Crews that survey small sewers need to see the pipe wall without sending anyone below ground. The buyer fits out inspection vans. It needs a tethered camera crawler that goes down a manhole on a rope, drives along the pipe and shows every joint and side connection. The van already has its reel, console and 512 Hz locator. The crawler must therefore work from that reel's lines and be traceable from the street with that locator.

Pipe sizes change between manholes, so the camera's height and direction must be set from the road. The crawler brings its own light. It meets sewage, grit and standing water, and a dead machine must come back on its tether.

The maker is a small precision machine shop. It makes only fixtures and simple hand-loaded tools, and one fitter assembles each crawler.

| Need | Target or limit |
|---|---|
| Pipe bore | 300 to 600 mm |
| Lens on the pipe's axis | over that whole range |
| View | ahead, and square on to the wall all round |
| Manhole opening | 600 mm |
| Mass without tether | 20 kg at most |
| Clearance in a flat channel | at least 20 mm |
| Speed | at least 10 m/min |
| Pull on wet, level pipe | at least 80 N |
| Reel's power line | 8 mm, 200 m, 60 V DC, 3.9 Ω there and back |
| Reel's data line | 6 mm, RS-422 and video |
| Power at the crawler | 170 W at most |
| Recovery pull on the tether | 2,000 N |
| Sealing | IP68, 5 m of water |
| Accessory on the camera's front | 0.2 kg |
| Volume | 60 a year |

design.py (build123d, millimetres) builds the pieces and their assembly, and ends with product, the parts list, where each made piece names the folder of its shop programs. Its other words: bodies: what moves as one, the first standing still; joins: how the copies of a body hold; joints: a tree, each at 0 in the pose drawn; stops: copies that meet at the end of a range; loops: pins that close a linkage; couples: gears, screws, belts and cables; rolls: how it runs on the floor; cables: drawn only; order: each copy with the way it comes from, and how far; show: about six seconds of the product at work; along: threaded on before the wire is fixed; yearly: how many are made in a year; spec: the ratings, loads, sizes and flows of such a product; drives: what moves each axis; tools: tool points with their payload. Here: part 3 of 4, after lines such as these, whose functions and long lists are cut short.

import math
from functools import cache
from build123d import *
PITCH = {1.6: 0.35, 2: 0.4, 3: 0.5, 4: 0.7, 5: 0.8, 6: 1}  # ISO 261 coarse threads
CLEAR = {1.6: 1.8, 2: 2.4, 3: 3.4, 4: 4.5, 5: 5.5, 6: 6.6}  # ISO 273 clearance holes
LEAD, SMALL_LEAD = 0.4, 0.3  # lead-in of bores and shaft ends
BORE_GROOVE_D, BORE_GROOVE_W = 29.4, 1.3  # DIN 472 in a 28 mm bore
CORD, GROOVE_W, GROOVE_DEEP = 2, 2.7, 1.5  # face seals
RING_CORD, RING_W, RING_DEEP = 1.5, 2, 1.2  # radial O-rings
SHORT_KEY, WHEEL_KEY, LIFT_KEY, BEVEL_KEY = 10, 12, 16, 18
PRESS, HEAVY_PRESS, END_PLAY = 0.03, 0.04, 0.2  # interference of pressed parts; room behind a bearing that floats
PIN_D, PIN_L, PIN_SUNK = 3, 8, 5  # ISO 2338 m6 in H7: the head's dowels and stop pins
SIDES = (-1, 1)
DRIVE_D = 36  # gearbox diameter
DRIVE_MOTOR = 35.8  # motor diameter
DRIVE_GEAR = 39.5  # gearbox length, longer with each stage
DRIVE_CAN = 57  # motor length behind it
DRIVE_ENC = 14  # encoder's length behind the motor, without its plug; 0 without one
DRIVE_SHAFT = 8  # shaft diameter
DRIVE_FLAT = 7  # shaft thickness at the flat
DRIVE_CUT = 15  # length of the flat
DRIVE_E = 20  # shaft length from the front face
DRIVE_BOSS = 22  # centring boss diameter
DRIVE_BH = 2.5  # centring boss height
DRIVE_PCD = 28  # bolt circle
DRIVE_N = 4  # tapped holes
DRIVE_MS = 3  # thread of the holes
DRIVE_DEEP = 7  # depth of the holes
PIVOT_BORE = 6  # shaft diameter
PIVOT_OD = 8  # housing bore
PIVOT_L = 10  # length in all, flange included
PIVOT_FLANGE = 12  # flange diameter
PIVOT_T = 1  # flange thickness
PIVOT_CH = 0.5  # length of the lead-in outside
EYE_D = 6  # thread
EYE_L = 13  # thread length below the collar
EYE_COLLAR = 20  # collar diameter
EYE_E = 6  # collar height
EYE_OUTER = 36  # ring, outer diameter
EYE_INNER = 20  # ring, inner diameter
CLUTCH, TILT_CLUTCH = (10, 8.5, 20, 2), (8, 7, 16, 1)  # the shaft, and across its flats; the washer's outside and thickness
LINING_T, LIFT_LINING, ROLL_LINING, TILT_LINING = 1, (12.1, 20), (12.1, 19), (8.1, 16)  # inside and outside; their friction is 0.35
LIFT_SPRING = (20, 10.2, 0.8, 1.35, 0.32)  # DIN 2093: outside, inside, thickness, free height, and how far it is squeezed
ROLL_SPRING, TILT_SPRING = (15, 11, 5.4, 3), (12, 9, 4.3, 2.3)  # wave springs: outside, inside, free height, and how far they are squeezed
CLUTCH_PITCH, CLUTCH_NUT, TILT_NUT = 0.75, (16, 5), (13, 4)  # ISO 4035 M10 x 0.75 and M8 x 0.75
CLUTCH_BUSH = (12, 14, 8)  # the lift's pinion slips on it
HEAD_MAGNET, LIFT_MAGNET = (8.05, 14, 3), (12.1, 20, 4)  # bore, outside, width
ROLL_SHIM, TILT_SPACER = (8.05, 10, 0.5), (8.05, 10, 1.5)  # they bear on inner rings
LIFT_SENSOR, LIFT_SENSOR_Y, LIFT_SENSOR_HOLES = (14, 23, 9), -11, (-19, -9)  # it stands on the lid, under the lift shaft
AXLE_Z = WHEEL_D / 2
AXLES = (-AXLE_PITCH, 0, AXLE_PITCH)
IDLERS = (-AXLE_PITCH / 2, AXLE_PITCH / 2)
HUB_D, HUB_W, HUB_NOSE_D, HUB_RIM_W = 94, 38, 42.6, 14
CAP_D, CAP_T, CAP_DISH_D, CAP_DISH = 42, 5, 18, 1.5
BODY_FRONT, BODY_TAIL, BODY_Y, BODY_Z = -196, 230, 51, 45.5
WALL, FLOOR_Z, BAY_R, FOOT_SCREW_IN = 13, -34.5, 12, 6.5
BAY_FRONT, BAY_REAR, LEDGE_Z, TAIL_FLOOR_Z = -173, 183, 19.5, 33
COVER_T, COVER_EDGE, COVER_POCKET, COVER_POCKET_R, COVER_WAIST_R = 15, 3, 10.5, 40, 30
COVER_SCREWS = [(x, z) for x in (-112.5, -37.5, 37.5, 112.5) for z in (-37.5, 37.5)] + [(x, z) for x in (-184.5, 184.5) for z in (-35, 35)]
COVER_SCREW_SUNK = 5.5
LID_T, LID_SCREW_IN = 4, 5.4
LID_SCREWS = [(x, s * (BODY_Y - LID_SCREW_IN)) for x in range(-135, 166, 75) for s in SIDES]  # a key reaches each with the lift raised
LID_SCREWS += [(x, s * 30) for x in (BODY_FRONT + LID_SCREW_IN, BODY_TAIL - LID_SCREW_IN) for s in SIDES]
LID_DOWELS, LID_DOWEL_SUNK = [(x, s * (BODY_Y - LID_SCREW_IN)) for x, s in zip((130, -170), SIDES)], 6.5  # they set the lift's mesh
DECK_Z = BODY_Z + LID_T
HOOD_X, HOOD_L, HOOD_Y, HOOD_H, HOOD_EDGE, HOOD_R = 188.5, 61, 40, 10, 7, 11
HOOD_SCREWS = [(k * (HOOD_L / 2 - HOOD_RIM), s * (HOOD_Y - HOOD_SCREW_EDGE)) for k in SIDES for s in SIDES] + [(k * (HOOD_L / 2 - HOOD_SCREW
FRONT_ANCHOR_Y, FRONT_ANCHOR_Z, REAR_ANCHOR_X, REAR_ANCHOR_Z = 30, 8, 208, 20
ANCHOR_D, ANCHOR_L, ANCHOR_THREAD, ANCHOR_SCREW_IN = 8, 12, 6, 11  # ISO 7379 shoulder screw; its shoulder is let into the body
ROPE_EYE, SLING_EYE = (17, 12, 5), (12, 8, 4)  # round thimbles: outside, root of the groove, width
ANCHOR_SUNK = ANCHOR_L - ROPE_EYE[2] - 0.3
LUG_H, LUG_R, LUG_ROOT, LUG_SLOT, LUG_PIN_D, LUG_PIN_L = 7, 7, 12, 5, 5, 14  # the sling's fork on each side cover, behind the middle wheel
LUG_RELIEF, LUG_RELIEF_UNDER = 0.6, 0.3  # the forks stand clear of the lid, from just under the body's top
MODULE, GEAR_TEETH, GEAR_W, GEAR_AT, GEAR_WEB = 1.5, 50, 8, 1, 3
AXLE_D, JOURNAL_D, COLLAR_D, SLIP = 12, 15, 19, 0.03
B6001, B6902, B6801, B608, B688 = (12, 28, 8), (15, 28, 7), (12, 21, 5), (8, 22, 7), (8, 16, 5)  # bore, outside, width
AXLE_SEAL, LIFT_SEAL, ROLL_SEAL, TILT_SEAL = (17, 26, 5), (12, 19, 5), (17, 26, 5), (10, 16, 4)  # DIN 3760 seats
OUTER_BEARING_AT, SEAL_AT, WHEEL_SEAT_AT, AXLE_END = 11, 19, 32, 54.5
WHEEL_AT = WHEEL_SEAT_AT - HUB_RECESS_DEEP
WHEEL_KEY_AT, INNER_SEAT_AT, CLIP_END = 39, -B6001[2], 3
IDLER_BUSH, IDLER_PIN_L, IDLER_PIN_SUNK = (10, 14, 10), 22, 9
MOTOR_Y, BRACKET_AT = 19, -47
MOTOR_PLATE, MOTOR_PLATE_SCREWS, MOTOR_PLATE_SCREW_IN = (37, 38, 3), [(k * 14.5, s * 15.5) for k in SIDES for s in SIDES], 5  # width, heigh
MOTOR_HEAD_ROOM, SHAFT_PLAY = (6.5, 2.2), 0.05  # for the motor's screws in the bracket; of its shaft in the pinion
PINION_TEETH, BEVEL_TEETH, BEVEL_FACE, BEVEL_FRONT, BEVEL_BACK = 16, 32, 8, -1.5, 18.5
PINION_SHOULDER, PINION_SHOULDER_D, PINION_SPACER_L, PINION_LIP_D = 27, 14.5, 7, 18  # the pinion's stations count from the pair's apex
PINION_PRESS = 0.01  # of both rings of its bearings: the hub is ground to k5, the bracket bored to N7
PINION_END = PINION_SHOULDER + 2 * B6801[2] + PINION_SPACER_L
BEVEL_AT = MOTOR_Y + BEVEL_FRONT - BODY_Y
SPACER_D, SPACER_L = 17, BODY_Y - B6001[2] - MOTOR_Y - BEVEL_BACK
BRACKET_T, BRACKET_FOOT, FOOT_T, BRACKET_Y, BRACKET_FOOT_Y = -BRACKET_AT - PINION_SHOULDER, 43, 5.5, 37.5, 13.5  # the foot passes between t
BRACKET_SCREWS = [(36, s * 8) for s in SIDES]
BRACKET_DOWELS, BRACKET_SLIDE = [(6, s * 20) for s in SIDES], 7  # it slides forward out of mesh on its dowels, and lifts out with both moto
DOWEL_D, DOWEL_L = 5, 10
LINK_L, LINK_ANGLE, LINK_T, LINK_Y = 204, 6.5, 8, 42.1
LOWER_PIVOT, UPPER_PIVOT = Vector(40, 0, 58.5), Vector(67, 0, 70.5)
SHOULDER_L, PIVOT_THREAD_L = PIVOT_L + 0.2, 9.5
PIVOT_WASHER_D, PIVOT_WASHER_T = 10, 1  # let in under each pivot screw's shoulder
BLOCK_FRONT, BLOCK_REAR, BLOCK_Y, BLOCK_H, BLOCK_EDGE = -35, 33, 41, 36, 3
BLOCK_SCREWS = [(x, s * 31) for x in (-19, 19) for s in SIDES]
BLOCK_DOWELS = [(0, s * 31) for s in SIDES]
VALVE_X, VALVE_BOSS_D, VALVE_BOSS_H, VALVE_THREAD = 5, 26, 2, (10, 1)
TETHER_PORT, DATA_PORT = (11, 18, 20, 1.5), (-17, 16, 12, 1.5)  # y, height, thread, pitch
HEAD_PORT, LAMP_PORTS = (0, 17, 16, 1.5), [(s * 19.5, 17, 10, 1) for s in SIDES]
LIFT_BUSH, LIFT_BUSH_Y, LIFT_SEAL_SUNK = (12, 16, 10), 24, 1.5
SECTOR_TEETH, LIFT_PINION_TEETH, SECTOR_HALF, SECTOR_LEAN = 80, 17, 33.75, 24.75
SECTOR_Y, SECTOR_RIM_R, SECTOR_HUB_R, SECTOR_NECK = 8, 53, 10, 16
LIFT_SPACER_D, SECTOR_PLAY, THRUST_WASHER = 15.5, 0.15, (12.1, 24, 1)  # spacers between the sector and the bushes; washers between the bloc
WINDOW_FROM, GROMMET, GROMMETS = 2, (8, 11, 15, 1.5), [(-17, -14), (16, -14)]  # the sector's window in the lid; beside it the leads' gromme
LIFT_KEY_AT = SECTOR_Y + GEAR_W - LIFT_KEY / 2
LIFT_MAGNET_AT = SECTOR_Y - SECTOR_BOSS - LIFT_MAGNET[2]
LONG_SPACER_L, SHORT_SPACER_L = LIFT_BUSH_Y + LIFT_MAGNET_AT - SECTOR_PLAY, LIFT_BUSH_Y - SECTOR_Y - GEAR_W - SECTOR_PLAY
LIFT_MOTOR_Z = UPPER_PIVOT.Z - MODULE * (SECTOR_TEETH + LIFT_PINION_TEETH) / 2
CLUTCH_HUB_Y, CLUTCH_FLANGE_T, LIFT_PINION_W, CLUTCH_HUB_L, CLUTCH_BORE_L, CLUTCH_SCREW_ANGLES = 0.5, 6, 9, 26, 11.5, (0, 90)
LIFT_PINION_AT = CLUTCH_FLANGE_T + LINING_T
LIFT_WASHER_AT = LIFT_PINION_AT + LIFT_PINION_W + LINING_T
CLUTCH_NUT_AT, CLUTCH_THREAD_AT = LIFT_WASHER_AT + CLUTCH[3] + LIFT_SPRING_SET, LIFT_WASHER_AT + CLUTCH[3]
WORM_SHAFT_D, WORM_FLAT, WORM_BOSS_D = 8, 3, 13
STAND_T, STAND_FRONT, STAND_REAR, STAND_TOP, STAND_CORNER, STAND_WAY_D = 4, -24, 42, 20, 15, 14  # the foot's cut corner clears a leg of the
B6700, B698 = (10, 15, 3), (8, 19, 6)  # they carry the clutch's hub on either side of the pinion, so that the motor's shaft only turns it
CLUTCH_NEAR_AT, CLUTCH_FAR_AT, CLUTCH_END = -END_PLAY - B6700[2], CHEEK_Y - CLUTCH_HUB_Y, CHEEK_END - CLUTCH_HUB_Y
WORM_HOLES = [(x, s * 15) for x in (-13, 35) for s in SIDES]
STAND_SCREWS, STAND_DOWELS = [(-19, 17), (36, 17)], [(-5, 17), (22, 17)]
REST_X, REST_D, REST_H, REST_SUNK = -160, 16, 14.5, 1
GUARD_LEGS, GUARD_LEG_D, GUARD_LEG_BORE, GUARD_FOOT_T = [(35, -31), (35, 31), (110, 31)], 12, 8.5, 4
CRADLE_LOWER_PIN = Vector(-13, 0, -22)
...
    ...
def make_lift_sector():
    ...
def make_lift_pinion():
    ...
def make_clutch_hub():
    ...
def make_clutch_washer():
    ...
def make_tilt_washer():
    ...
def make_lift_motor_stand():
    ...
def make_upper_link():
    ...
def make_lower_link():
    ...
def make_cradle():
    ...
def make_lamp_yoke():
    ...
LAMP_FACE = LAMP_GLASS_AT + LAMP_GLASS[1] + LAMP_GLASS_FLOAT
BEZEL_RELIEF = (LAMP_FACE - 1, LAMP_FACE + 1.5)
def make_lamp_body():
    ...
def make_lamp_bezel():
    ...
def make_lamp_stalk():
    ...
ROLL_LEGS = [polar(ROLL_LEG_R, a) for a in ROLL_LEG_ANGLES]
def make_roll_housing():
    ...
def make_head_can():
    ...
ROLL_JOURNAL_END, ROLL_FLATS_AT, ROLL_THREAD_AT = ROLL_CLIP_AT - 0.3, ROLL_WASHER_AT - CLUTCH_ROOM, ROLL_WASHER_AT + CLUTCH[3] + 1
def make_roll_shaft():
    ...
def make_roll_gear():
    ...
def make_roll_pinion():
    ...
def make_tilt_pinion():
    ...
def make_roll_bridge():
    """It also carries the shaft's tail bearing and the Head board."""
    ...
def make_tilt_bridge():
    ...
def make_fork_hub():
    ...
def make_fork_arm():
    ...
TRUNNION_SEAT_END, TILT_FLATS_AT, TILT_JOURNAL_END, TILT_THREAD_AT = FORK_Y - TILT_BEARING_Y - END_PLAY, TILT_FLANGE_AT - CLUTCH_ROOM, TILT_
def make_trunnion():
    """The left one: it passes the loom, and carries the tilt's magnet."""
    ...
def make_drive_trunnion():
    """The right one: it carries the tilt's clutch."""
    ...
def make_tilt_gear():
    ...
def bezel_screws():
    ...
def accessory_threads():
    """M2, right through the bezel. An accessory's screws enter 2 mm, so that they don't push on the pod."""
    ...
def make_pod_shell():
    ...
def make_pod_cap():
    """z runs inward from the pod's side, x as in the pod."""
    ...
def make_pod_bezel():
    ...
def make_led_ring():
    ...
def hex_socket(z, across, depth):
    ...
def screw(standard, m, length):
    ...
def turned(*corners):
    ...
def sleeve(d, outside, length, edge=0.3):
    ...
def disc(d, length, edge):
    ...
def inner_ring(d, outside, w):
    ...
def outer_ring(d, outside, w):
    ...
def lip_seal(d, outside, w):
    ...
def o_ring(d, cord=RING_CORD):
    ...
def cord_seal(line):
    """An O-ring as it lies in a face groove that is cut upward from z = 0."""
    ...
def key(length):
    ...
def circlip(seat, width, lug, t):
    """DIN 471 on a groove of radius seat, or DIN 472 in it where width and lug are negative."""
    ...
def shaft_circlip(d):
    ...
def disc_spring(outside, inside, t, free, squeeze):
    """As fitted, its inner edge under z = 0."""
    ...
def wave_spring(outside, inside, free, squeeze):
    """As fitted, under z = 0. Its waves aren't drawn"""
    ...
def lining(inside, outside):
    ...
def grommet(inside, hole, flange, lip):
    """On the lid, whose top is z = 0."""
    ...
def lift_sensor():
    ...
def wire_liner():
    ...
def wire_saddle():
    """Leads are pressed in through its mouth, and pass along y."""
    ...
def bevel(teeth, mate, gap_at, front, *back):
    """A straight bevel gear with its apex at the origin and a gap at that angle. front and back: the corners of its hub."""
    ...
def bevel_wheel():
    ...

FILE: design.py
def bevel_pinion():
    """It runs in two bearings of its own, and its shoulder sets the mesh. It centres the motor's shaft, which only turns it."""
    shoulder, shank = PINION_SHOULDER_D / 2, (B6801[0] + PINION_PRESS) / 2
    with BuildPart() as pinion:
        add(bevel(PINION_TEETH, BEVEL_TEETH, 180 / PINION_TEETH, [(2, 17.6)], (shoulder, 25.5), (shoulder, PINION_SHOULDER), (shank, PINION_SHOULDER), (shank, PINION_END, SMALL_LEAD), (2, PINION_END)))
        extrude(d_hole(DRIVE_SHAFT + SHAFT_PLAY, DRIVE_FLAT - DRIVE_SHAFT / 2), amount=PINION_END, mode=Mode.SUBTRACT)
        bore([(0, 0, PINION_END)], UP, DRIVE_SHAFT + SHAFT_PLAY, 2, LEAD)
    return pinion.part


def make_drive_gearbox():
    with BuildPart() as box:
        with Locations((0, 0, -DRIVE_GEAR / 2)):
            Cylinder(DRIVE_D / 2, DRIVE_GEAR)
        chamfer(box.edges(), 0.4)
        with BuildSketch(Plane.XY.offset(-DRIVE_DEEP - 1), Plane.XY.offset(2 - DRIVE_GEAR)):
            Circle(DRIVE_D / 2)
            Circle(DRIVE_D / 2 - 0.4, mode=Mode.SUBTRACT)
        extrude(amount=0.5, mode=Mode.SUBTRACT)  # joints of front cover, ring gear and motor flange
        with Locations((0, 0, DRIVE_BH / 2)):
            Cylinder(DRIVE_BOSS / 2, DRIVE_BH)
        with PolarLocations(DRIVE_PCD / 2, DRIVE_N, 45):
            Cylinder(DRIVE_MS / 2, 2 * DRIVE_DEEP, mode=Mode.SUBTRACT)
        Cylinder(DRIVE_SHAFT / 2 + 0.1, 2 * DRIVE_DEEP, mode=Mode.SUBTRACT)
    return box.part


def make_drive_motor():
    end = -DRIVE_GEAR - DRIVE_CAN
    with BuildPart() as motor:
        with Locations((0, 0, end + DRIVE_CAN / 2)):
            Cylinder(DRIVE_MOTOR / 2, DRIVE_CAN)
        fillet(motor.edges().group_by(Axis.Z)[0], DRIVE_MOTOR * 0.03)
        with Locations((0, 0, end + DRIVE_CAN * 0.45)):
            Cylinder(DRIVE_MOTOR / 2 + 0.08, DRIVE_CAN * 0.6)  # flux ring rolled round the can
        if DRIVE_ENC:
            with Locations((0, 0, end - DRIVE_ENC / 2)):
                Cylinder(DRIVE_MOTOR * 0.45, DRIVE_ENC)  # encoder under its cap
            with Locations((0, -DRIVE_MOTOR * 0.2, end - DRIVE_ENC - 2)):
                Box(15, 5, 5)  # six-way plug
            with Locations((0, -DRIVE_MOTOR * 0.2, end - DRIVE_ENC - 3)):
                Box(13, 3.6, 4, mode=Mode.SUBTRACT)
        else:
            with Locations((0, 0, end - 1)):
                Cylinder(DRIVE_MOTOR * 0.16, 2)  # rear bearing
            with Locations((DRIVE_MOTOR * 0.33, 0, end - 2.5), (-DRIVE_MOTOR * 0.33, 0, end - 2.5)):
                Box(0.5, DRIVE_MOTOR * 0.09, 7)  # terminals
    return motor.part


def make_drive_shaft():
    with BuildPart() as shaft:
        with Locations((0, 0, (DRIVE_E - DRIVE_DEEP) / 2)):
            Cylinder(DRIVE_SHAFT / 2, DRIVE_E + DRIVE_DEEP)
        chamfer(shaft.edges().group_by(Axis.Z)[-1], 0.4)
        with Locations((DRIVE_FLAT, 0, DRIVE_E - DRIVE_CUT / 2)):
            Box(DRIVE_SHAFT, DRIVE_SHAFT, DRIVE_CUT, mode=Mode.SUBTRACT)  # the flat
    return shaft.part


def gear_motor(d, gearbox, length, boss_d, boss_h, shaft_d, holes, m, deep):
    """A planetary gear motor: the front face on z = 0, the shaft toward +z."""
    with BuildPart() as motor:
        revolve(section((0, -length), (d / 2 - 1, -length, 1), (d / 2 - 1, -0.87 * length), (d / 2 - 0.1, -0.87 * length), (d / 2 - 0.1, -gearbox), (d / 2, -gearbox), (d / 2, 0, 0.3), (boss_d / 2, 0),
                        (boss_d / 2, boss_h, 0.3), (shaft_d / 2 + 0.03, boss_h), (shaft_d / 2 + 0.03, -shaft_d - 0.1), (0, -shaft_d - 0.1)), Axis.Z)
        bore([(x, y, 0) for x, y in holes], UP, m, deep)
    return motor.part


def motor_shaft(d, length, sunk, flat_at, flat_l):
    with BuildPart() as shaft:
        revolve(section((0, -sunk), (d / 2, -sunk), (d / 2, length, 0.3), (0, length)), Axis.Z)
        flat(flat_at, length - flat_l, length)
    return shaft.part

def worm_motor():
    """The gearbox's face on z = 0, the shaft toward +z, motor and encoder toward +x."""
    with BuildPart() as motor:
        extrude(oblong(0, -18, 40, 20, 3), amount=-33)
        Cylinder(WORM_BOSS_D / 2, 1, align=ABOVE)
        with Locations(Plane((40, 0, -16.5), z_dir=AFT)):
            Cylinder(15.75, 52, align=ABOVE)
            Cylinder(13, 62, align=ABOVE)
        bore([(0, 0, 1)], UP, WORM_SHAFT_D + 0.06, 26.1)
        bore([(x, y, 0) for x, y in WORM_HOLES], UP, 4, 6)
    return motor.part


def micro_motor():
    with BuildPart() as motor:
        Cylinder(6, 29.5, align=BELOW)
        Box(10, 14, 29.5, align=BELOW, mode=Mode.INTERSECT)
        Box(10, 12, 9, align=BELOW)
        Cylinder(TILT_MOTOR_BOSS_D / 2, 0.8, align=ABOVE)
        bore([(0, 0, 0.8)], UP, MICRO_SHAFT_D + 0.06, 3.9)
        bore([(0, s * TILT_MOTOR_HOLES, 0) for s in SIDES], UP, 1.6, 2)
    return motor.part


def hexagon(z0, z1, across):
    with BuildSketch(Plane.XY.offset(z0)) as nut:
        RegularPolygon(across / 2, 6, major_radius=False)
    extrude(nut.sketch, amount=z1 - z0)


def socket(thread, nose):
    with BuildPart() as part:
        revolve(section((0, -9), (thread / 2, -9, 0.7), (thread / 2, 0), (nose / 2, 0), (nose / 2, 12, 0.5), (0, 12)), Axis.Z)
        hexagon(0, 3, thread + 3)
    return part.part


def plug(nose, d, length):
    """A sealed cable plug, as it sits on its socket: coupling ring, body and boot."""
    r = d / 2
    with BuildPart() as part:
        revolve(section((nose / 2, 4), (r, 4, 0.7), (r, 19, 0.7), (r - 2, 19), (r - 2, 21), (r - 1, 21), (r - 1, length - 14, 0.5), (r - 2.5, length - 14), (r - 2.5, length - 12), (r - 1.5, length - 12),
                        (r - 1.5, length - 5), (0.55 * r, length), (0, length), (0, 12), (nose / 2, 12)), Axis.Z)
        with Locations((0, 0, 6)), PolarLocations(r + 0.3, 12):
            Cylinder(0.9, 11, align=ABOVE, mode=Mode.SUBTRACT)
    return part.part


def gland(cable):
    with BuildPart() as part:
        revolve(section((0, -6), (6, -6, 0.7), (6, 0), (5.8, 0), (5.8, 8), (7, 8), (7, 19, -3), (0, 19)), Axis.Z)
        hexagon(0, 4.6, 14)
        hexagon(7, 14, 14.2)
        bore([(0, 0, 19)], UP, cable, 25)
    return part.part


def fill_valve(thread, d):
    with BuildPart() as valve:
        revolve(section((0, -6), (thread / 2, -6, 0.5), (thread / 2, 0), (d / 2, 0), (d / 2, 3.5, 1), (0, 3.5)), Axis.Z)
        hex_socket(3.5, 0.6 * thread, 2.5)
    return valve.part


def shoulder_screw(d, length, m, screwed, head_d, head_h):
    r = d / 2 - 0.01
    with BuildPart() as part:
        revolve(section((0, -screwed), (m / 2, -screwed, 0.5), (m / 2, 0), (r, 0), (r, length), (head_d / 2, length), (head_d / 2, length + head_h, 0.5), (0, length + head_h)), Axis.Z)
        hex_socket(length + head_h, d / 2, 0.4 * d)
    return part.part


def thin_nut(m, across, height):
    with BuildPart() as nut:
        hexagon(0, height, across)
        add(disc(across + 3, height, 1.5), mode=Mode.INTERSECT)
        bore([(0, 0, height)], UP, m, height)
    return nut.part


def make_pivot_bush():
    with BuildPart() as bush:
        with Locations((0, 0, PIVOT_T - PIVOT_L)):
            Cylinder(PIVOT_OD / 2, PIVOT_L, align=(Align.CENTER, Align.CENTER, Align.MIN))
        chamfer(bush.edges().filter_by(GeomType.CIRCLE).sort_by(Axis.Z)[0], PIVOT_CH, PIVOT_CH * math.tan(math.radians(30)), reference=bush.faces().filter_by(GeomType.CYLINDER)[0])
        Cylinder(PIVOT_FLANGE / 2, PIVOT_T, align=(Align.CENTER, Align.CENTER, Align.MIN))
        Cylinder(PIVOT_BORE / 2, 3 * PIVOT_L, mode=Mode.SUBTRACT)
        rims = bush.edges().filter_by(GeomType.CIRCLE)
        chamfer(rims.group_by(Axis.Z)[-1].sort_by(SortBy.RADIUS)[0], 0.3 * PIVOT_T)
        fillet(rims.group_by(Axis.Z)[-1].sort_by(SortBy.RADIUS)[-1], 0.2 * PIVOT_T)
    return bush.part


def thimble(pin, d, root_d, w):
    """Solid and round: it turns on its pin to follow the rope."""
    hole, r, root, rim = pin / 2 + SLIP, d / 2, root_d / 2, 0.15 * w
    return turned((hole, 0, 0.3), (r, 0), (r, rim), (root, rim, -0.3 * w), (root, w - rim, -0.3 * w), (r, w - rim), (r, w), (hole, w, 0.3))


def eye_bolt():
    wire = (EYE_OUTER - EYE_INNER) / 2
    with BuildPart() as bolt:
        revolve(section((0, -EYE_L), (EYE_D / 2, -EYE_L, 0.6), (EYE_D / 2, 0), (EYE_COLLAR / 2, 0), (EYE_COLLAR / 2, 0.45 * EYE_E), (0.28 * wire, EYE_E), (0, EYE_E)), Axis.Z)
        with Locations(Location((0, 0, EYE_OUTER / 2 + 0.1), (90, 0, 0))):
            Torus((EYE_OUTER - wire) / 2, wire / 2)
    return bolt.part


def eared_module(length, width, height, holes, ear_t):
    """A potted module on a base plate."""
    with BuildPart() as module:
        Box(length, width, height, align=ABOVE)
        fillet(module.edges().filter_by(Axis.Z), 2)
        extrude(oblong(0, -length / 2, length / 2, holes[-1][1] + 5, 3), amount=ear_t)
        bore([(x, y, ear_t) for x, y in holes], UP, CLEAR[4], ear_t)
    return module.part


def camera():
    """The flange's front on z = 0, the lens toward +z."""
    return turned((0, -CAMERA_L), (CAMERA_D / 2, -CAMERA_L, 0.5), (CAMERA_D / 2, -CAMERA_FLANGE_T), (CAMERA_FLANGE_D / 2, -CAMERA_FLANGE_T), (CAMERA_FLANGE_D / 2, 0), (6, 0), (6, 2.7), (4.5, 2.7), (3, 1.7), (0, 2.2))


# ================================================================ places
def frame(origin, z, x=None):
    return Plane(tuple(origin), x_dir=x and tuple(x), z_dir=tuple(z)).location


chassis = Pos(0, 0, AXLE_Z)
along_link = Vector(-math.cos(math.radians(LINK_ANGLE)), 0, math.sin(math.radians(LINK_ANGLE)))
lower_pivot, upper_pivot = LOWER_PIVOT + (0, 0, AXLE_Z), UPPER_PIVOT + (0, 0, AXLE_Z)
lower_tip, upper_tip = lower_pivot + along_link * LINK_L, upper_pivot + along_link * LINK_L
head_at = lower_tip - CRADLE_LOWER_PIN
tilt_at = head_at + (HOUSING_AT - TILT_AT, 0, 0)
head, pod = Pos(head_at), Pos(tilt_at)
roll = head * frame((HOUSING_AT, 0, 0), AFT, DOWN)
block, hood = chassis * Pos(UPPER_PIVOT.X, 0, DECK_Z), chassis * Pos(HOOD_X, 0, DECK_Z)
bracket = chassis * Pos(BRACKET_AT, 0, 0)
stand = chassis * Pos(UPPER_PIVOT.X, 0, LIFT_MOTOR_Z)
worm = stand * frame((0, -STAND_T, 0), RIGHT, AFT)
clutch_hub = stand * frame((0, CLUTCH_HUB_Y, 0), RIGHT, UP)
lift_shaft = frame(upper_pivot, RIGHT, (math.sin(math.radians(SECTOR_LEAN)), 0, -math.cos(math.radians(SECTOR_LEAN))))
board = chassis * Pos(BOARD_X, 0, LEDGE_Z + TRAY_H)
converter, sonde = chassis * Pos(CONVERTER_X, CONVERTER_Y, FLOOR_Z), chassis * Pos(SONDE_X, 0, TAIL_FLOOR_Z)
roll_motor = roll * frame((ROLL_MOTOR_R, 0, HOUSING_L + ROLL_LEG_H + ROLL_PLATE_T), DOWN, AFT)
pod_cap = pod * frame((0, POD_Y, 0), LEFT, AFT)
tilt_bridge = pod * frame((0, POD_INNER_Y, 0), LEFT, AFT)
tilt_motor = tilt_bridge * frame((TILT_MOTOR_X, 0, TILT_LEG_H + TILT_PLATE_T), DOWN, AFT)
roll_pinion = roll * Pos(ROLL_MOTOR_R, 0, ROLL_GEAR_AT + ROLL_TEETH_AT - 0.2)
tilt_pinion = pod * frame((TILT_MOTOR_X, TILT_GEAR_Y, 0), RIGHT, AFT) * Rot(0, 0, 180 / TILT_PINION_TEETH)
pod_front = pod * frame((POD_FRONT, 0, 0), FORE, UP)
head_board = roll * frame((0, 0, ROLL_BRIDGE_TOP + STANDOFF_L), UP, RIGHT)
pod_board = pod * frame((0, STANDOFF_L - POD_INNER_Y, 0), RIGHT, FORE)
board_posts = [place * Pos(u, v) for place, holes in ((head_board, HEAD_BOARD_HOLES), (pod_board, POD_BOARD_HOLES)) for u, v in holes]
arms = [pod * Rot(180, 0, 0), pod]
trunnions = [p * frame((0, FORK_Y, 0), LEFT, AFT) for p in arms]
lamps = [head * frame((LAMP_FRONT, s * LAMP_Y, LAMP_Z), AFT, DOWN) for s in SIDES]
motors = [bracket * frame((-MOTOR_PLATE[2], s * MOTOR_Y, 0), AFT, UP) for s in SIDES]
motor_cans = [p * Rot(0, 0, 90 + 90 * s) for p, s in zip(motors, SIDES)]  # the plugs lie inward, behind the ledge's recess
pinions = [chassis * frame((0, s * MOTOR_Y, 0), FORE, UP) for s in SIDES]
pivots = [frame(p + (0, s * BLOCK_Y, 0), (0, s, 0)) for p in (lower_pivot, lower_tip, upper_tip) for s in SIDES]
rear_ports = [block * frame((BLOCK_REAR, y, z), AFT, RIGHT) for y, z, *_ in (TETHER_PORT, DATA_PORT)]
front_ports = [block * frame((BLOCK_FRONT, y, z), FORE, UP) for y, z, *_ in (HEAD_PORT, *LAMP_PORTS)]
covers = [chassis * frame((0, s * BODY_Y, 0), (0, s, 0), (-s, 0, 0)) for s in SIDES]
lugs = [p * Pos(0, BODY_Z + LUG_H, COVER_T / 2) for p in covers]
anchors = [chassis * frame((REAR_ANCHOR_X, s * BODY_Y, REAR_ANCHOR_Z), (0, s, 0), AFT) for s in SIDES]
eye_bolts = [chassis * frame((BODY_FRONT, s * FRONT_ANCHOR_Y, FRONT_ANCHOR_Z), FORE, (0, s, 0)) for s in SIDES]
pinion_bearings = [p * Pos(0, 0, z) for p in pinions for z in (PINION_SHOULDER, PINION_END - B6801[2])]
saddles = [chassis * Pos(LOOP_SADDLE_X, s * LOOP_Y, LEDGE_Z + TRAY_T) for s in SIDES] + [converter * Pos(*BIGHT_SADDLE, CONVERTER_H) * Rot(0, 0, 90)]


def side(s, x, station=0):
    """On an axle of the left (-1) or right (1) side, z outward."""
    return chassis * frame((x, s * (BODY_Y + station), 0), (0, s, 0), AFT)


def link(pivot, s):
    return frame(pivot + (0, s * (LINK_Y + LINK_T / 2) - LINK_T / 2, 0), RIGHT, along_link)


def stations(station, xs=AXLES):
    return [side(s, x, station) for s in SIDES for x in xs]


def radial(r, angle, z):
    return frame((*polar(r, angle), z), (*polar(1, angle), 0))


FLIP = Rot(180, 0, 0)

if __name__ == "__main__":
    m4x12, m4x10, dowel = screw("ISO4762", 4, 12), screw("ISO4762", 4, 10), disc(DOWEL_D, DOWEL_L, 0.5)
    inner6001, outer6001, inner6902, outer6902 = inner_ring(*B6001), outer_ring(*B6001), inner_ring(*B6902), outer_ring(*B6902)
    keyed_washer, gland4 = make_clutch_washer(), gland(4.2)
    micro_shaft, pin = motor_shaft(MICRO_SHAFT_D, 10, 3, MICRO_FLAT, 8), disc(PIN_D, PIN_L, 0.3)

    def copies(piece, places):
        return [place * piece for place in places]

    assembly = Compound(children=[
        chassis * make_body(),  # Body-1
        *copies(make_side_cover(), covers),  # Side cover
        *copies(cord_seal(cover_seal_line), covers),  # Cover seal
        *copies(screw("ISO4762", 4, 16), [p * Pos(x, y, COVER_T - COVER_SCREW_SUNK) for p in covers for x, y in COVER_SCREWS]),  # Cover screw
        chassis * Pos(0, 0, BODY_Z) * make_lid(),  # Lid-1
        chassis * Pos(0, 0, BODY_Z - GROOVE_DEEP) * cord_seal(lid_seal_line),  # Lid seal-1
        *copies(screw("ISO10642", 4, 12), [chassis * Pos(x, y, DECK_Z) for x, y in LID_SCREWS]),  # Lid screw
        chassis * Pos(REST_X, 0, DECK_Z - REST_SUNK) * turned((0, 0), (REST_D / 2, 0), (6.7, REST_H), (0, REST_H)),  # Lift rest-1
        hood * make_hood(),  # Hood-1
        hood * cord_seal(hood_seal_line),  # Hood seal-1
        *copies(screw("ISO4762", 3, 10), [hood * Pos(x, y, -LID_T) * FLIP for x, y in HOOD_SCREWS]),  # Hood screw
        *copies(disc(LUG_PIN_D, LUG_PIN_L, 0.5), [p * Pos(0, 0, (LUG_RELIEF - LUG_PIN_L) / 2) for p in lugs]),  # Sling pin
        *copies(thimble(LUG_PIN_D, *SLING_EYE), [p * Pos(0, 0, -SLING_EYE[2] / 2) for p in lugs]),  # Sling eye
        *copies(shoulder_screw(ANCHOR_D, ANCHOR_L, ANCHOR_THREAD, ANCHOR_SCREW_IN, 13, 5.5), [p * Pos(0, 0, -ANCHOR_SUNK) for p in anchors]),  # Anchor screw
        *copies(thimble(ANCHOR_D, *ROPE_EYE), [p * Pos(0, 0, 0.1) for p in anchors]),  # Rope eye
        *copies(eye_bolt(), eye_bolts),  # Eye bolt

        bracket * make_motor_bracket(),  # Motor bracket-1
        *copies(dowel, [bracket * Pos(x, y, FLOOR_Z - DOWEL_L / 2) for x, y in BRACKET_DOWELS] + [chassis * Pos(UPPER_PIVOT.X + x, y, FLOOR_Z - DOWEL_L / 2) for x, y in STAND_DOWELS]),  # Dowel
        *copies(m4x12, [bracket * Pos(x, y, FLOOR_Z + FOOT_T) for x, y in BRACKET_SCREWS] + [chassis * Pos(UPPER_PIVOT.X + x, y, FLOOR_Z + FOOT_T) for x, y in STAND_SCREWS]),  # Foot screw
        *copies(make_drive_gearbox(), motor_cans),  # Drive gearbox
        *copies(make_drive_motor(), motor_cans),  # Drive motor
        *copies(make_drive_shaft(), motors),  # Drive motor shaft
        *copies(make_motor_plate(), motors),  # Motor plate
        *copies(screw("ISO7380", 3, 8), [p * Pos(x, y, MOTOR_PLATE[2]) for p in motors for x, y in motor_holes()]),  # Motor screw
        *copies(screw("ISO4762", 3, 8), [p * Pos(z, y) * FLIP for p in motors for y, z in MOTOR_PLATE_SCREWS]),  # Motor plate screw
        *copies(bevel_pinion(), pinions),  # Bevel pinion
        *copies(inner_ring(*B6801), pinion_bearings),  # Pinion bearing inner
        *copies(outer_ring(*B6801), pinion_bearings),  # Pinion bearing outer
        *copies(make_pinion_spacer(), [p * Pos(0, 0, PINION_SHOULDER + B6801[2]) for p in pinions]),  # Pinion spacer
        *copies(make_outer_spacer(), [p * Pos(0, 0, PINION_SHOULDER + B6801[2]) for p in pinions]),  # Outer spacer
        *copies(bevel_wheel(), stations(MOTOR_Y - BODY_Y, [0])),  # Bevel wheel
        *copies(make_bevel_spacer(), stations(-B6001[2] - SPACER_L, [0])),  # Bevel spacer
        *copies(shaft_circlip(AXLE_D), [side(s, x, (INNER_SEAT_AT if x else BEVEL_AT) - 1) for s in SIDES for x in AXLES]),  # Circlip
        *copies(make_drive_axle(), stations(0, [0])),  # Drive axle
        *copies(make_axle(), stations(0, AXLES[::2])),  # Axle
        *copies(make_axle_gear(), stations(0)),  # Axle gear
        *copies(key(SHORT_KEY), [p * key_plane(OUTER_BEARING_AT / 2).location for p in stations(0)]),  # Short key
        *copies(key(BEVEL_KEY), [p * key_plane(BEVEL_KEY_AT).location for p in stations(0, [0])]),  # Bevel key
        *copies(inner6001, stations(-B6001[2])),  # Body bearing inner
        *copies(outer6001, stations(-B6001[2])),  # Body bearing outer
        *copies(inner6902, stations(OUTER_BEARING_AT)),  # Bearing inner
        *copies(outer6902, stations(OUTER_BEARING_AT)),  # Bearing outer
        *copies(lip_seal(*AXLE_SEAL), stations(SEAL_AT + AXLE_SEAL[2]) + [p * FLIP for p in stations(SEAL_AT + AXLE_SEAL[2])]),  # Axle seal
        *copies(make_idler_pin(), stations(-IDLER_PIN_SUNK, IDLERS)),  # Idler pin
        *copies(sleeve(IDLER_BUSH[0] + 0.04, IDLER_BUSH[1] + HEAVY_PRESS, IDLER_BUSH[2]), stations(0.2, IDLERS)),  # Idler bush
        *copies(make_idler_gear(), [p * Rot(0, 0, 180 / GEAR_TEETH) for p in stations(0, IDLERS)]),  # Idler gear
        *copies(key(WHEEL_KEY), [p * key_plane(WHEEL_KEY_AT).location for p in stations(0)]),  # Wheel key
        *copies(make_wheel_hub(), stations(WHEEL_AT)),  # Wheel hub
        *copies(make_tyre(), stations(WHEEL_AT)),  # Tyre
        *copies(make_wheel_cap(), stations(WHEEL_AT + HUB_W)),  # Wheel cap
        *copies(screw("ISO7380", 6, 12), stations(WHEEL_AT + HUB_W + CAP_T - CAP_DISH)),  # Wheel screw

        stand * make_lift_motor_stand(),  # Lift motor stand-1
        worm * worm_motor(),  # Lift motor-1
        stand * frame((0, -STAND_T, 0), RIGHT, UP) * motor_shaft(WORM_SHAFT_D, 15, 25, WORM_FLAT, 12),  # Lift motor shaft-1
        *copies(screw("ISO4762", 4, 8), [worm * Pos(x, y, STAND_T) for x, y in WORM_HOLES]),  # Lift motor screw
        clutch_hub * make_clutch_hub(),  # Clutch hub-1
        clutch_hub * Pos(0, 0, CLUTCH_NEAR_AT) * inner_ring(*B6700),  # Stand bearing inner-1
        clutch_hub * Pos(0, 0, CLUTCH_NEAR_AT) * outer_ring(*B6700),  # Stand bearing outer-1
        clutch_hub * Pos(0, 0, CLUTCH_FAR_AT) * inner_ring(*B698),  # Cheek bearing inner-1
        clutch_hub * Pos(0, 0, CLUTCH_FAR_AT) * outer_ring(*B698),  # Cheek bearing outer-1
        clutch_hub * Pos(0, 0, LIFT_PINION_AT) * make_lift_pinion(),  # Lift pinion-1
        clutch_hub * Pos(0, 0, LIFT_PINION_AT + (LIFT_PINION_W - CLUTCH_BUSH[2]) / 2) * sleeve(CLUTCH_BUSH[0] + 0.02, CLUTCH_BUSH[1] + HEAVY_PRESS, CLUTCH_BUSH[2], 0.2),  # Clutch bush-1
        *copies(lining(*LIFT_LINING), [clutch_hub * Pos(0, 0, z - LINING_T) for z in (LIFT_PINION_AT, LIFT_WASHER_AT)]),  # Lift lining
        clutch_hub * Pos(0, 0, LIFT_WASHER_AT) * keyed_washer,  # Clutch washer-1
        clutch_hub * Pos(0, 0, CLUTCH_NUT_AT) * disc_spring(*LIFT_SPRING),  # Lift clutch spring-1
        clutch_hub * Pos(0, 0, CLUTCH_NUT_AT) * thin_nut(CLUTCH[0], *CLUTCH_NUT),  # Clutch nut-1
        *copies(screw("ISO4026", 4, 6), [clutch_hub * radial(r + 6, a, CLUTCH_FLANGE_T / 2) for r, a in zip((WORM_FLAT, WORM_SHAFT_D / 2), CLUTCH_SCREW_ANGLES)]),  # Set screw
        block * make_deck_block(),  # Deck block-1
        block * cord_seal(block_seal_line),  # Block seal-1
        *copies(dowel, [block * Pos(x, y, -LID_T) for x, y in BLOCK_DOWELS] + [chassis * Pos(x, y, BODY_Z - LID_DOWEL_SUNK) for x, y in LID_DOWELS]),  # Dowel
        *copies(m4x12, [block * Pos(x, y, -LID_T) * FLIP for x, y in BLOCK_SCREWS]),  # Foot screw
        block * Pos(VALVE_X, 0, BLOCK_H + VALVE_BOSS_H) * fill_valve(VALVE_THREAD[0], 20),  # Fill valve-1
        lift_shaft * make_lift_shaft(),  # Lift shaft-1
        lift_shaft * key_plane(LIFT_KEY_AT).location * key(LIFT_KEY),  # Lift key-1
        lift_shaft * Pos(0, 0, SECTOR_Y) * make_lift_sector(),  # Lift sector-1
        lift_shaft * Pos(0, 0, LIFT_MAGNET_AT) * sleeve(*LIFT_MAGNET, 0.2),  # Lift magnet-1
        lift_shaft * Pos(0, 0, LIFT_MAGNET_AT - LONG_SPACER_L) * make_long_spacer(),  # Long spacer-1
        lift_shaft * Pos(0, 0, SECTOR_Y + GEAR_W) * make_short_spacer(),  # Short spacer-1
        *copies(sleeve(*THRUST_WASHER, 0.1), [frame(upper_pivot + (0, s * LINK_Y, 0), (0, -s, 0)) for s in SIDES]),  # Thrust washer
        block * Pos(0, LIFT_SENSOR_Y) * lift_sensor(),  # Lift sensor-1
        *copies(screw("ISO7380", 3, 8), [block * Pos(0, y, -LID_T) * FLIP for y in LIFT_SENSOR_HOLES]),  # Sensor screw
        *copies(grommet(*GROMMET), [block * Pos(x, y) for x, y in GROMMETS]),  # Grommet
        *copies(sleeve(LIFT_BUSH[0] + 0.02, LIFT_BUSH[1] + HEAVY_PRESS, LIFT_BUSH[2]), [frame(upper_pivot + (0, s * LIFT_BUSH_Y, 0), (0, s, 0)) for s in SIDES]),  # Lift bush
        *copies(lip_seal(*LIFT_SEAL), [frame(upper_pivot + (0, s * (BLOCK_Y - LIFT_SEAL_SUNK), 0), (0, -s, 0)) for s in SIDES]),  # Lift seal
        *copies(make_upper_link(), [link(upper_pivot, s) for s in SIDES]),  # Upper link
        *copies(make_lower_link(), [link(lower_pivot, s) for s in SIDES]),  # Lower link
        *copies(sleeve(5.3, 15, 1, 0.1), [frame(upper_pivot + (0, s * (LINK_Y + LINK_T), 0), (0, s, 0)) for s in SIDES]),  # Link washer
        *copies(screw("ISO7380", 5, 10), [frame(upper_pivot + (0, s * (LINK_Y + LINK_T + 1), 0), (0, s, 0)) for s in SIDES]),  # Button screw
        *copies(make_pivot_bush(), [p * Pos(0, 0, LINK_Y - BLOCK_Y) * FLIP for p in pivots]),  # Pivot bush
        *copies(sleeve(5.1, PIVOT_WASHER_D, PIVOT_WASHER_T, 0.05), [p * FLIP for p in pivots]),  # Pivot washer
        *copies(shoulder_screw(PIVOT_BORE, SHOULDER_L, 5, PIVOT_THREAD_L, 10, 4.5), pivots),  # Pivot screw

        head * make_cradle(),  # Cradle-1
        head * make_lamp_yoke(),  # Lamp yoke-1
        *copies(screw("ISO4762", 5, 40), [head * Pos(0, s * CLAMP_SCREW_Y, -CRADLE_UNDER) * FLIP for s in SIDES]),  # Clamp screw
        *copies(make_lamp_stalk(), [head * Pos(LAMP_STALK_X, s * LAMP_Y, YOKE_EAR) for s in SIDES]),  # Lamp stalk
        *copies(screw("ISO4762", 5, 20), [head * Pos(LAMP_STALK_X, s * LAMP_Y, CLAMP_GAP / 2) * FLIP for s in SIDES]),  # Lamp screw
        *copies(make_lamp_body(), lamps),  # Lamp body
        *copies(make_lamp_bezel(), lamps),  # Lamp bezel
        *copies(disc(*LAMP_GLASS, 0.3), [p * Pos(0, 0, LAMP_GLASS_AT) for p in lamps]),  # Lamp glass
        *copies(o_ring(*LAMP_RING), [p * Pos(0, 0, LAMP_FACE + (LAMP_GROOVE[2] - LAMP_GLASS_FLOAT) / 2) for p in lamps]),  # Lamp O-ring
        *copies(turned((0, 4), (4, 4), (LED_D / 2 - 1.5, 0), (LED_D / 2, 0), (LED_D / 2, LED_L, 0.3), (0, LED_L)), [p * Pos(0, 0, LAMP_FACE) for p in lamps]),  # LED module
        *copies(gland4, [p * Pos(0, 0, LAMP_L) for p in lamps]),  # Lamp gland

        roll * make_roll_housing(),  # Roll housing-1
        roll * make_head_can(),  # Head can-1
        roll * Pos(0, 0, CAN_RING_AT) * o_ring(53.5),  # Can O-ring-1
        *copies(screw("ISO10642", 3, 8), [roll * radial(CAN_COLLAR_D / 2, a, CAN_SCREW_AT) for a in CAN_SCREW_ANGLES]),  # Can screw
        roll * Pos(0, 0, CAN_END) * gland(6.2),  # Head gland-1
        roll * Pos(-PURGE_R, 0, CAN_END) * fill_valve(5, 10),  # Head valve-1
        roll * Pos(0, 0, ROLL_SEAL_AT) * lip_seal(*ROLL_SEAL),  # Roll seal-1
        roll * Pos(0, 0, ROLL_BEARING_AT) * inner6902,  # Bearing inner-7
        roll * Pos(0, 0, ROLL_BEARING_AT) * outer6902,  # Bearing outer-7
        roll * Pos(0, 0, TAIL_BEARING_AT) * inner_ring(*B608),  # Tail bearing inner-1
        roll * Pos(0, 0, TAIL_BEARING_AT) * outer_ring(*B608),  # Tail bearing outer-1
        roll * Pos(0, 0, ROLL_CLIP_AT) * circlip(BORE_GROOVE_D / 2, -2.9, -4.6, 1.2),  # Bore circlip-1
        roll * make_roll_shaft(),  # Roll shaft-1
        roll * Pos(0, 0, ROLL_RING_AT) * o_ring(9.5),  # Shaft O-ring-1
        roll * Pos(0, 0, ROLL_GEAR_AT) * make_roll_gear(),  # Roll gear-1
        roll * Pos(0, 0, ROLL_WASHER_AT) * keyed_washer,  # Clutch washer-2
        *copies(lining(*ROLL_LINING), [roll * Pos(0, 0, z - LINING_T) for z in (ROLL_GEAR_AT, ROLL_WASHER_AT)]),  # Roll lining

        roll * Pos(0, 0, ROLL_NUT_AT) * wave_spring(*ROLL_SPRING),  # Roll clutch spring-1
        roll * Pos(0, 0, ROLL_NUT_AT) * thin_nut(CLUTCH[0], *CLUTCH_NUT),  # Clutch nut-2
        roll * Pos(0, 0, ROLL_BRIDGE_TOP) * sleeve(*ROLL_SHIM, 0.05),  # Magnet shim-1
        *copies(sleeve(*HEAD_MAGNET, 0.2), [roll * Pos(0, 0, ROLL_BRIDGE_TOP + ROLL_SHIM[2]), trunnions[0] * Pos(0, 0, TILT_FLANGE_AT)]),  # Head magnet
        roll * Pos(0, 0, HOUSING_L) * make_roll_bridge(),  # Roll bridge-1
        *copies(screw("ISO4762", 3, 20), [roll * Pos(x, y, HOUSING_L + ROLL_LEG_H + ROLL_PLATE_T) for x, y in ROLL_LEGS]),  # Roll bridge screw
        roll_motor * gear_motor(16, 17, 36, ROLL_MOTOR_BOSS_D, 1.5, MICRO_SHAFT_D, [(0, s * ROLL_MOTOR_HOLES) for s in SIDES], 2, 4.5),  # Roll motor-1
        roll_motor * micro_shaft,  # Roll motor shaft-1
        *copies(screw("ISO10642", 2, 6), [roll_motor * Pos(0, s * ROLL_MOTOR_HOLES, ROLL_PLATE_T) for s in SIDES]),  # Small screw
        roll_pinion * make_roll_pinion(),  # Roll pinion-1
        roll_pinion * radial(MICRO_FLAT + 3, 0, ROLL_PINION_W + PINION_HUB_L / 2) * screw("ISO4026", 2, 3),  # Roll pinion screw-1

        roll * make_fork_hub(),  # Fork hub-1
        roll * radial(HEAD_D / 2 - LOCK_PIN_L, 0, LOCK_PIN_AT) * disc(PIN_D, LOCK_PIN_L, 0.3),  # Lock pin-1
        *copies(pin, [roll * Pos(-ROLL_STOP_R, 0, PIN_SUNK - PIN_L), arms[0] * frame((-TILT_STOP_R, FORK_Y + PIN_SUNK, 0), LEFT)]),  # Stop pin
        *copies(make_fork_arm(), arms),  # Fork arm
        *copies(screw("ISO4762", 3, 10), [p * frame((ARM_SCREW_X, ARM_SCREW_SEAT, s * ARM_SCREW_Z), RIGHT) for p in arms for s in SIDES]),  # Arm screw
        *copies(pin, [p * frame((ARM_DOWEL_X, FORK_Y - PIN_SUNK, ARM_DOWEL_Z), RIGHT) for p in arms]),  # Arm dowel
        pod * wire_liner(),  # Wire liner-1
        *copies(o_ring(11), [p * frame((WAY_X, FORK_Y - RING_DEEP / 2, 0), RIGHT) for p in arms]),  # Arm O-ring
        *copies(screw("ISO4026", 6, 5), [p * frame((ARM_REAR - 0.1, WAY_Y, 0), AFT) for p in arms]),  # Arm plug
        trunnions[0] * make_trunnion(),  # Trunnion-1
        trunnions[1] * make_drive_trunnion(),  # Drive trunnion-1
        *copies(o_ring(TRUNNION_HEAD_D), [p * Pos(0, 0, -TRUNNION_FLANGE_T - RING_W / 2) for p in trunnions]),  # Trunnion O-ring
        *copies(lip_seal(*TILT_SEAL), [p * frame((0, POD_Y - 0.2, 0), LEFT) for p in arms]),  # Tilt seal
        *copies(inner_ring(*B688), [p * frame((0, TILT_BEARING_Y, 0), RIGHT) for p in arms]),  # Tilt bearing inner
        *copies(outer_ring(*B688), [p * frame((0, TILT_BEARING_Y, 0), RIGHT) for p in arms]),  # Tilt bearing outer
        pod * frame((0, TILT_GEAR_Y, 0), RIGHT, AFT) * make_tilt_gear(),  # Tilt gear-1
        *copies(sleeve(*TILT_SPACER, 0.1), [p * Pos(0, 0, TILT_FLANGE_AT - TILT_SPACER[2]) for p in trunnions]),  # Tilt spacer
        *copies(make_tilt_washer(), [trunnions[1] * Pos(0, 0, z) for z in (TILT_FLANGE_AT, TILT_WASHER_AT)]),  # Tilt washer
        *copies(lining(*TILT_LINING), [trunnions[1] * Pos(0, 0, z) for z in (TILT_FLANGE_AT + TILT_CLUTCH[3], TILT_WASHER_AT - LINING_T)]),  # Tilt lining
        trunnions[1] * Pos(0, 0, TILT_NUT_AT) * wave_spring(*TILT_SPRING),  # Tilt clutch spring-1
        trunnions[1] * Pos(0, 0, TILT_NUT_AT) * thin_nut(TILT_CLUTCH[0], *TILT_NUT),  # Tilt nut-1
        pod * make_pod_shell(),  # Pod shell-1
        pod_cap * make_pod_cap(),  # Pod cap-1
        pod * frame((0, POD_RING_Y, 0), RIGHT) * o_ring(46.5),  # Pod O-ring-1
        *copies(screw("ISO10642", 2, 8), [pod * frame((0, POD_SCREW_Y, s * POD_Z), (0, 0, s)) for s in SIDES]),  # Pod screw
        tilt_bridge * make_tilt_bridge(),  # Tilt bridge-1
        *copies(screw("ISO4762", 2, 12), [tilt_bridge * Pos(x, y, TILT_LEG_H + TILT_PLATE_T) for x, y in TILT_LEGS]),  # Tilt bridge screw
        tilt_motor * micro_motor(),  # Tilt motor-1
        tilt_motor * Rot(0, 0, 180 / TILT_PINION_TEETH) * micro_shaft,  # Tilt motor shaft-1
        *copies(screw("ISO10642", 1.6, 3), [tilt_motor * Pos(0, s * TILT_MOTOR_HOLES, TILT_PLATE_T) for s in SIDES]),  # Tilt motor screw
        tilt_pinion * make_tilt_pinion(),  # Tilt pinion-1
        tilt_pinion * radial(MICRO_FLAT + 2, 0, TILT_TEETH_W + PINION_HUB_L / 2) * screw("ISO4026", 2, 2),  # Tilt pinion screw-1
        pod_front * Pos(0, 0, LED_RING_AT) * camera(),  # Camera-1
        pod_front * Pos(0, 0, LED_RING_AT) * make_led_ring(),  # LED ring-1
        *copies(screw("ISO7045", 2, 4), [pod_front * Pos(s * LED_SCREW_R, 0, LED_RING_AT + LED_RING_T) for s in SIDES]),  # LED ring screw
        pod_front * Pos(0, 0, -POD_GLASS[1]) * disc(*POD_GLASS, 0.2),  # Camera window-1
        pod_front * Pos(0, 0, -POD_GLASS[1] / 2) * o_ring(POD_GLASS[0]),  # Window O-ring-1
        pod_front * make_pod_bezel(),  # Pod bezel-1
        *copies(screw("ISO10642", 2, 6), [pod_front * Pos(x, y, POD_BEZEL_T) for x, y in bezel_screws()]),  # Small screw

        chassis * Pos(0, 0, LEDGE_Z) * make_tray(),  # Tray-1
        *copies(m4x10, [chassis * Pos(x, y, LEDGE_Z + TRAY_T) for x, y in TRAY_SCREWS] + [converter * Pos(x, y, 4) for x, y in CONVERTER_HOLES] + [sonde * Pos(x, y, 4) for x, y in SONDE_HOLES]),  # Module screw
        chassis * make_gear_guard(),  # Gear guard-1
        *copies(m4x10, [chassis * Pos(x, y, FLOOR_Z + GUARD_FOOT_T) for x, y in GUARD_LEGS]),  # Module screw
        board * make_main_board(),  # Main board-1
        *copies(screw("ISO7380", 3, 8), [board * Pos(x, y, BOARD_T) for x, y in BOARD_HOLES]),  # Board screw
        *copies(wire_saddle(), saddles),  # Wire saddle
        head_board * make_head_board(),  # Head board-1
        pod_board * make_pod_board(),  # Pod board-1
        *copies(sleeve(2.2, 4, STANDOFF_L, 0.1), [p * FLIP for p in board_posts]),  # Standoff
        *copies(screw("ISO7045", 2, 8), [p * Pos(0, 0, SMALL_BOARD_T) for p in board_posts]),  # Standoff screw
        converter * eared_module(58, 31, CONVERTER_H, CONVERTER_HOLES, 4),  # Converter-1
        sonde * eared_module(24, 32, 22, SONDE_HOLES, 4),  # Sonde-1
        rear_ports[0] * socket(TETHER_PORT[2], 18),  # Tether socket-1
        rear_ports[0] * plug(18, 26, 55),  # Tether plug-1
        rear_ports[1] * socket(DATA_PORT[2], 12),  # Data socket-1
        rear_ports[1] * plug(12, 18, 46),  # Data plug-1
        front_ports[0] * socket(HEAD_PORT[2], 12),  # Head socket-1
        front_ports[0] * plug(12, 20, 52),  # Head plug-1
        *copies(socket(LAMP_PORTS[0][2], 8), front_ports[1:]),  # Lamp socket
        *copies(plug(8, 14, 44), front_ports[1:]),  # Lamp plug
    ])


# ================================================================ product
def n(name, *numbers):
    return [f"{name}-{k}" for k in numbers or (1,)]


def upto(first, last):
    return range(first, last + 1)


def made(material, finish, **more):
    return {"material": material, "finish": finish, **more}


def bought(name, material, finish, grams, *threads):
    return {"bought": name, "material": material, "finish": finish, "grams": grams, **({"threads": list(threads)} if threads else {})}


def thread(male, d, pitch, z0, z1, x=0, y=0):
    return {"male": male, "d": d, "pitch": pitch, "from": [x, y, z0], "to": [x, y, z1]}


def stainless(name):
    return {"bought": name, "material": "stainless steel 316", "finish": "stainless steel"}


def spring(name, grams):
    return bought(name, "spring steel 51CrV4", "phosphated, dark grey", grams)


def friction(size, grams):
    return bought(f"friction disc {size}, dry organic clutch lining", "phenolic laminate", "brown plastic", grams)


def rubber(name, grams):
    return bought(name, "rubber NBR", "black rubber", grams)


ALU, STAINLESS, GEAR_STEEL, SHAFT_STEEL = "aluminium 6061-T6", "stainless steel 316", "alloy steel 42CrMo4", "stainless steel 420"  # what a seal runs on is hardened and ground
BLUE, LAMP_BLUE, RED, DARK = "#1a3f9e anodised aluminium", "#2c5c9c anodised aluminium", "#c4222c anodised aluminium", "#1c1c22 anodised aluminium"
DRIVE_UNIT = "planetary gear motor 36 mm, 24 V, 60 rpm, 3 N m, encoder"
LIFT_MOTOR = "worm gear motor 24 V 10 rpm, 3.5 N m, 58 x 40, shaft 8 mm, encoder"
ROLL_MOTOR = "planetary gear motor 16 mm, 12 V, four stages, 20 rpm, 0.25 N m"
TILT_MOTOR = "micro metal gear motor N20, 12 V, 1000:1, 30 rpm, 0.1 N m"
STAND_BEARING = "deep groove ball bearing 6700, 10 x 15 x 3, C3, open, greased"
PRESSURE_SEAL = "pressure type TCV, short backed lip and dust lip, 3 bar, nbr"

shop_pieces = {
    "Body": made(ALU, BLUE), "Side cover": made(ALU, BLUE), "Lid": made(ALU, BLUE), "Motor bracket": made(ALU, "aluminium"), "Bevel spacer": made(STAINLESS, "stainless steel"),
    "Drive axle": made(SHAFT_STEEL, "stainless steel"), "Axle": made(SHAFT_STEEL, "stainless steel"), "Axle gear": made(GEAR_STEEL, "blackened steel"), "Idler gear": made(GEAR_STEEL, "blackened steel"),
    "Wheel hub": made(ALU, DARK), "Tyre": made("rubber NR", "black rubber"), "Wheel cap": made(STAINLESS, "stainless steel"),
    "Lift motor stand": made(ALU, "aluminium"), "Lift pinion": made(GEAR_STEEL, "blackened steel"), "Deck block": made(ALU, BLUE), "Lift shaft": made(SHAFT_STEEL, "stainless steel"),
    "Lift sector": made(GEAR_STEEL, "blackened steel"), "Upper link": made(ALU, DARK), "Lower link": made(ALU, RED), "Cradle": made(ALU, BLUE), "Lamp yoke": made(ALU, RED),
    "Lamp stalk": made(ALU, LAMP_BLUE), "Lamp body": made(ALU, LAMP_BLUE, threads=[thread(True, *BEZEL_THREAD, LAMP_FACE, BEZEL_L - THREAD_RELIEF)]),
    "Lamp bezel": made(ALU, "aluminium", threads=[thread(False, *BEZEL_THREAD, BEZEL_RELIEF[1], BEZEL_L)]),
    "Roll housing": made(ALU, RED), "Head can": made(ALU, RED), "Roll shaft": made(SHAFT_STEEL, "stainless steel", threads=[thread(True, CLUTCH[0], CLUTCH_PITCH, ROLL_THREAD_AT, TAIL_BEARING_AT)]),
    "Roll gear": made("brass C360", "brass"), "Roll bridge": made(ALU, "aluminium"),
    "Roll pinion": made(STAINLESS, "stainless steel"), "Fork hub": made(ALU, RED), "Fork arm": made(ALU, RED), "Trunnion": made(SHAFT_STEEL, "stainless steel"), "Tilt gear": made("brass C360", "brass"),
    "Pod shell": made(ALU, RED), "Pod cap": made(ALU, RED), "Tilt bridge": made(ALU, "aluminium"), "Tilt pinion": made(STAINLESS, "stainless steel"), "Pod bezel": made(ALU, RED, threads=[thread(False, 2, PITCH[2], 0, POD_BEZEL_T, x, y) for x, y in accessory_threads()]),
    "LED ring": made("FR4", "white plastic"), "Tray": made("PA6", "white plastic"), "Main board": made("FR4", "green plastic"),
    "Hood": made("acetal (POM)", "#1a3f9e plastic"), "Idler pin": made(SHAFT_STEEL, "stainless steel"), "Pinion spacer": made(STAINLESS, "stainless steel"),
    "Clutch hub": made(GEAR_STEEL, "blackened steel", threads=[thread(True, CLUTCH[0], CLUTCH_PITCH, CLUTCH_THREAD_AT, CLUTCH_HUB_L)]),
    "Clutch washer": made(GEAR_STEEL, "blackened steel"), "Tilt washer": made(GEAR_STEEL, "blackened steel"), "Head board": made("FR4", "green plastic"), "Pod board": made("FR4", "green plastic"),
    "Drive trunnion": made(SHAFT_STEEL, "stainless steel", threads=[thread(True, TILT_CLUTCH[0], CLUTCH_PITCH, TILT_THREAD_AT, DRIVE_TRUNNION_L)]),
    "Motor plate": made(ALU, "aluminium"), "Outer spacer": made(STAINLESS, "stainless steel"), "Long spacer": made(STAINLESS, "stainless steel"), "Short spacer": made(STAINLESS, "stainless steel"),
    "Gear guard": made("PA12", "white plastic"),
}
bought_pieces = {
    # Every screw and nut is set with medium thread locker, and the Arm plugs with thread sealant. Neither is listed as a join
    "Cover screw": stainless("ISO4762 M4x16"), "Lid screw": stainless("ISO10642 M4x12"), "Foot screw": stainless("ISO4762 M4x12"), "Motor screw": stainless("ISO7380 M3x8"),
    "Motor plate screw": stainless("ISO4762 M3x8"), "Sensor screw": stainless("ISO7380 M3x8"), "Tilt nut": stainless("ISO4035 M8x0.75"),
    "Set screw": stainless("ISO4026 M4x6"), "Wheel screw": stainless("ISO7380 M6x12"), "Lift motor screw": stainless("ISO4762 M4x8"),
    "Button screw": stainless("ISO7380 M5x10"), "Clamp screw": stainless("ISO4762 M5x40"), "Lamp screw": stainless("ISO4762 M5x20"), "Can screw": stainless("ISO10642 M3x8"),
    "Hood screw": stainless("ISO4762 M3x10"), "Roll bridge screw": stainless("ISO4762 M3x20"), "Small screw": stainless("ISO10642 M2x6"), "Arm screw": stainless("ISO4762 M3x10"),
    "Roll pinion screw": stainless("ISO4026 M2x3"), "Tilt pinion screw": stainless("ISO4026 M2x2"), "Standoff screw": stainless("ISO7045 M2x8"), "Clutch nut": stainless("ISO4035 M10x0.75"),
    "Arm plug": stainless("ISO4026 M6x5"), "Pod screw": stainless("ISO10642 M2x8"), "Tilt bridge screw": stainless("ISO4762 M2x12"), "LED ring screw": stainless("ISO7045 M2x4"),
    "Module screw": stainless("ISO4762 M4x10"), "Board screw": stainless("ISO7380 M3x8"), "Dowel": stainless("ISO2338 5x10"), "Arm dowel": stainless("ISO2338 3x8"),
    "Stop pin": stainless("ISO2338 3x8"), "Lock pin": stainless("ISO2338 3x28"), "Sling pin": stainless("ISO2338 5x14"),
    "Tilt motor screw": bought("countersunk screw ISO 7046 M1.6 x 3, A2", "stainless steel 304", "stainless steel", 0.05, thread(True, 1.6, 0.35, -0.7, -3)),
    "Pivot screw": bought("shoulder screw 6 x 10, M5, ISO 7379, A2", "stainless steel 304", "stainless steel", 5.9, thread(True, 5, 0.8, 0, -PIVOT_THREAD_L)),
    "Anchor screw": bought("shoulder screw 8 x 12, M6, ISO 7379, A4-70", "stainless steel 316", "stainless steel", 12, thread(True, ANCHOR_THREAD, 1, 0, -ANCHOR_SCREW_IN)),
    "Pivot washer": bought("shim ring DIN 988 5 x 10 x 1, hard stainless", "stainless spring steel 301", "stainless steel", 0.45),
    "Standoff": bought("nylon spacer sleeve 2.2 x 4 x 4", "PA6", "white plastic", 0.04),
    "Lift clutch spring": spring("disc spring DIN 2093 B, 20 x 10.2 x 0.8, free height 1.35, 750 N", 1.5), "Roll clutch spring": spring("crest-to-crest wave spring 15 x 11, free height 5.4, 36 N/mm", 0.6),
    "Tilt clutch spring": spring("crest-to-crest wave spring 12 x 9, free height 4.3, 25 N/mm", 0.3),
    "Lift lining": friction("20 x 12 x 1", 0.4), "Roll lining": friction("19 x 12 x 1", 0.3), "Tilt lining": friction("16 x 8 x 1", 0.3),
    "Clutch bush": bought("sintered bronze bush 12 x 14 x 8, with dry lubricant", "sintered bronze", "bronze", 2.2), "Thrust washer": bought("plain thrust washer 12 x 24 x 1, plastic", "filled pa6 with solid lubricant", "dark grey plastic", 0.5),
    "Magnet shim": bought("shim ring 8 x 10 x 0.5", "stainless steel 304", "stainless steel", 0.1), "Tilt spacer": bought("spacer ring 8 x 10 x 1.5", "stainless steel 304", "stainless steel", 0.3),
    "Head magnet": bought("ring magnet 14 x 8 x 3, NdFeB, magnetised across", "neodymium magnet", "nickel", 2.3), "Lift magnet": bought("ring magnet 20 x 12 x 4, NdFeB, magnetised across", "neodymium magnet", "nickel", 6),
    "Lift sensor": bought("absolute Hall angle sensor for a ring magnet, 5 V, analogue, potted", "epoxy", "black plastic", 5, *[thread(False, 3, PITCH[3], 0, 6, 0, y - LIFT_SENSOR_Y) for y in LIFT_SENSOR_HOLES]),
    "Grommet": rubber("cable grommet, bore 8, for a hole of 11 in 4 mm plate", 0.7),
    "Link washer": bought("large washer ISO7093 M5, 15 x 1, A2", "stainless steel 304", "stainless steel", 1.2),
    "Short key": bought("parallel key DIN6885 A 4 x 4 x 10, steel C45", "steel C45", "steel", 1.1), "Wheel key": bought("parallel key DIN6885 A 4 x 4 x 12, A4", "stainless steel 316", "stainless steel", 1.4),
    "Lift key": bought("parallel key DIN6885 A 4 x 4 x 16, steel C45", "steel C45", "steel", 1.9),
    "Bevel key": bought("parallel key DIN6885 A 4 x 4 x 18, steel C45", "steel C45", "steel", 2.1), "Wire liner": {**bought("braided PTFE sleeving 3 x 2.4, cut 156 long", "PTFE", "white plastic", 0.85), "flexible": True},
    "Circlip": bought("shaft circlip DIN 471 12 x 1, groove 11.5 x 1.1", "spring steel", "blackened steel", 0.6),
    "Bore circlip": bought("bore circlip DIN 472 28 x 1.2, groove 29.4 x 1.3", "spring steel", "blackened steel", 1.8),
    "Body bearing inner": {"bought": "BEARING 6001"}, "Body bearing outer": {"bought": "BEARING 6001"}, "Bearing inner": {"bought": "BEARING 6902"}, "Bearing outer": {"bought": "BEARING 6902"},
    "Tilt bearing inner": {"bought": "BEARING 688"}, "Tilt bearing outer": {"bought": "BEARING 688"}, "Tail bearing inner": {"bought": "BEARING 608"}, "Tail bearing outer": {"bought": "BEARING 608"},
    "Pinion bearing inner": {"bought": "BEARING 6801"}, "Pinion bearing outer": {"bought": "BEARING 6801"}, "Cheek bearing inner": {"bought": "BEARING 698"}, "Cheek bearing outer": {"bought": "BEARING 698"},
    "Stand bearing inner": bought(STAND_BEARING, "steel", "steel", 0.5), "Stand bearing outer": bought(STAND_BEARING, "steel", "steel", 0.9),
    "Idler bush": bought("sintered bronze bush 10 x 14 x 10", "sintered bronze", "bronze", 5), "Lift bush": bought("sintered bronze bush 12 x 16 x 10", "sintered bronze", "bronze", 6),
    "Pivot bush": bought("flanged plain bush 6 x 8 x 10, flange 12, plastic", "filled pa6 with solid lubricant", "dark grey plastic", 0.41),
    # Body and head hold dry gas at 1 bar, so a single seal's sprung lip faces inward and its dust lip outward. An axle's two seals stand back to back, with grease between.
    "Axle seal": rubber(f"rotary shaft seal 17 x 26 x 5, {PRESSURE_SEAL}", 3), "Lift seal": rubber(f"rotary shaft seal 12 x 19 x 5, {PRESSURE_SEAL}", 2),
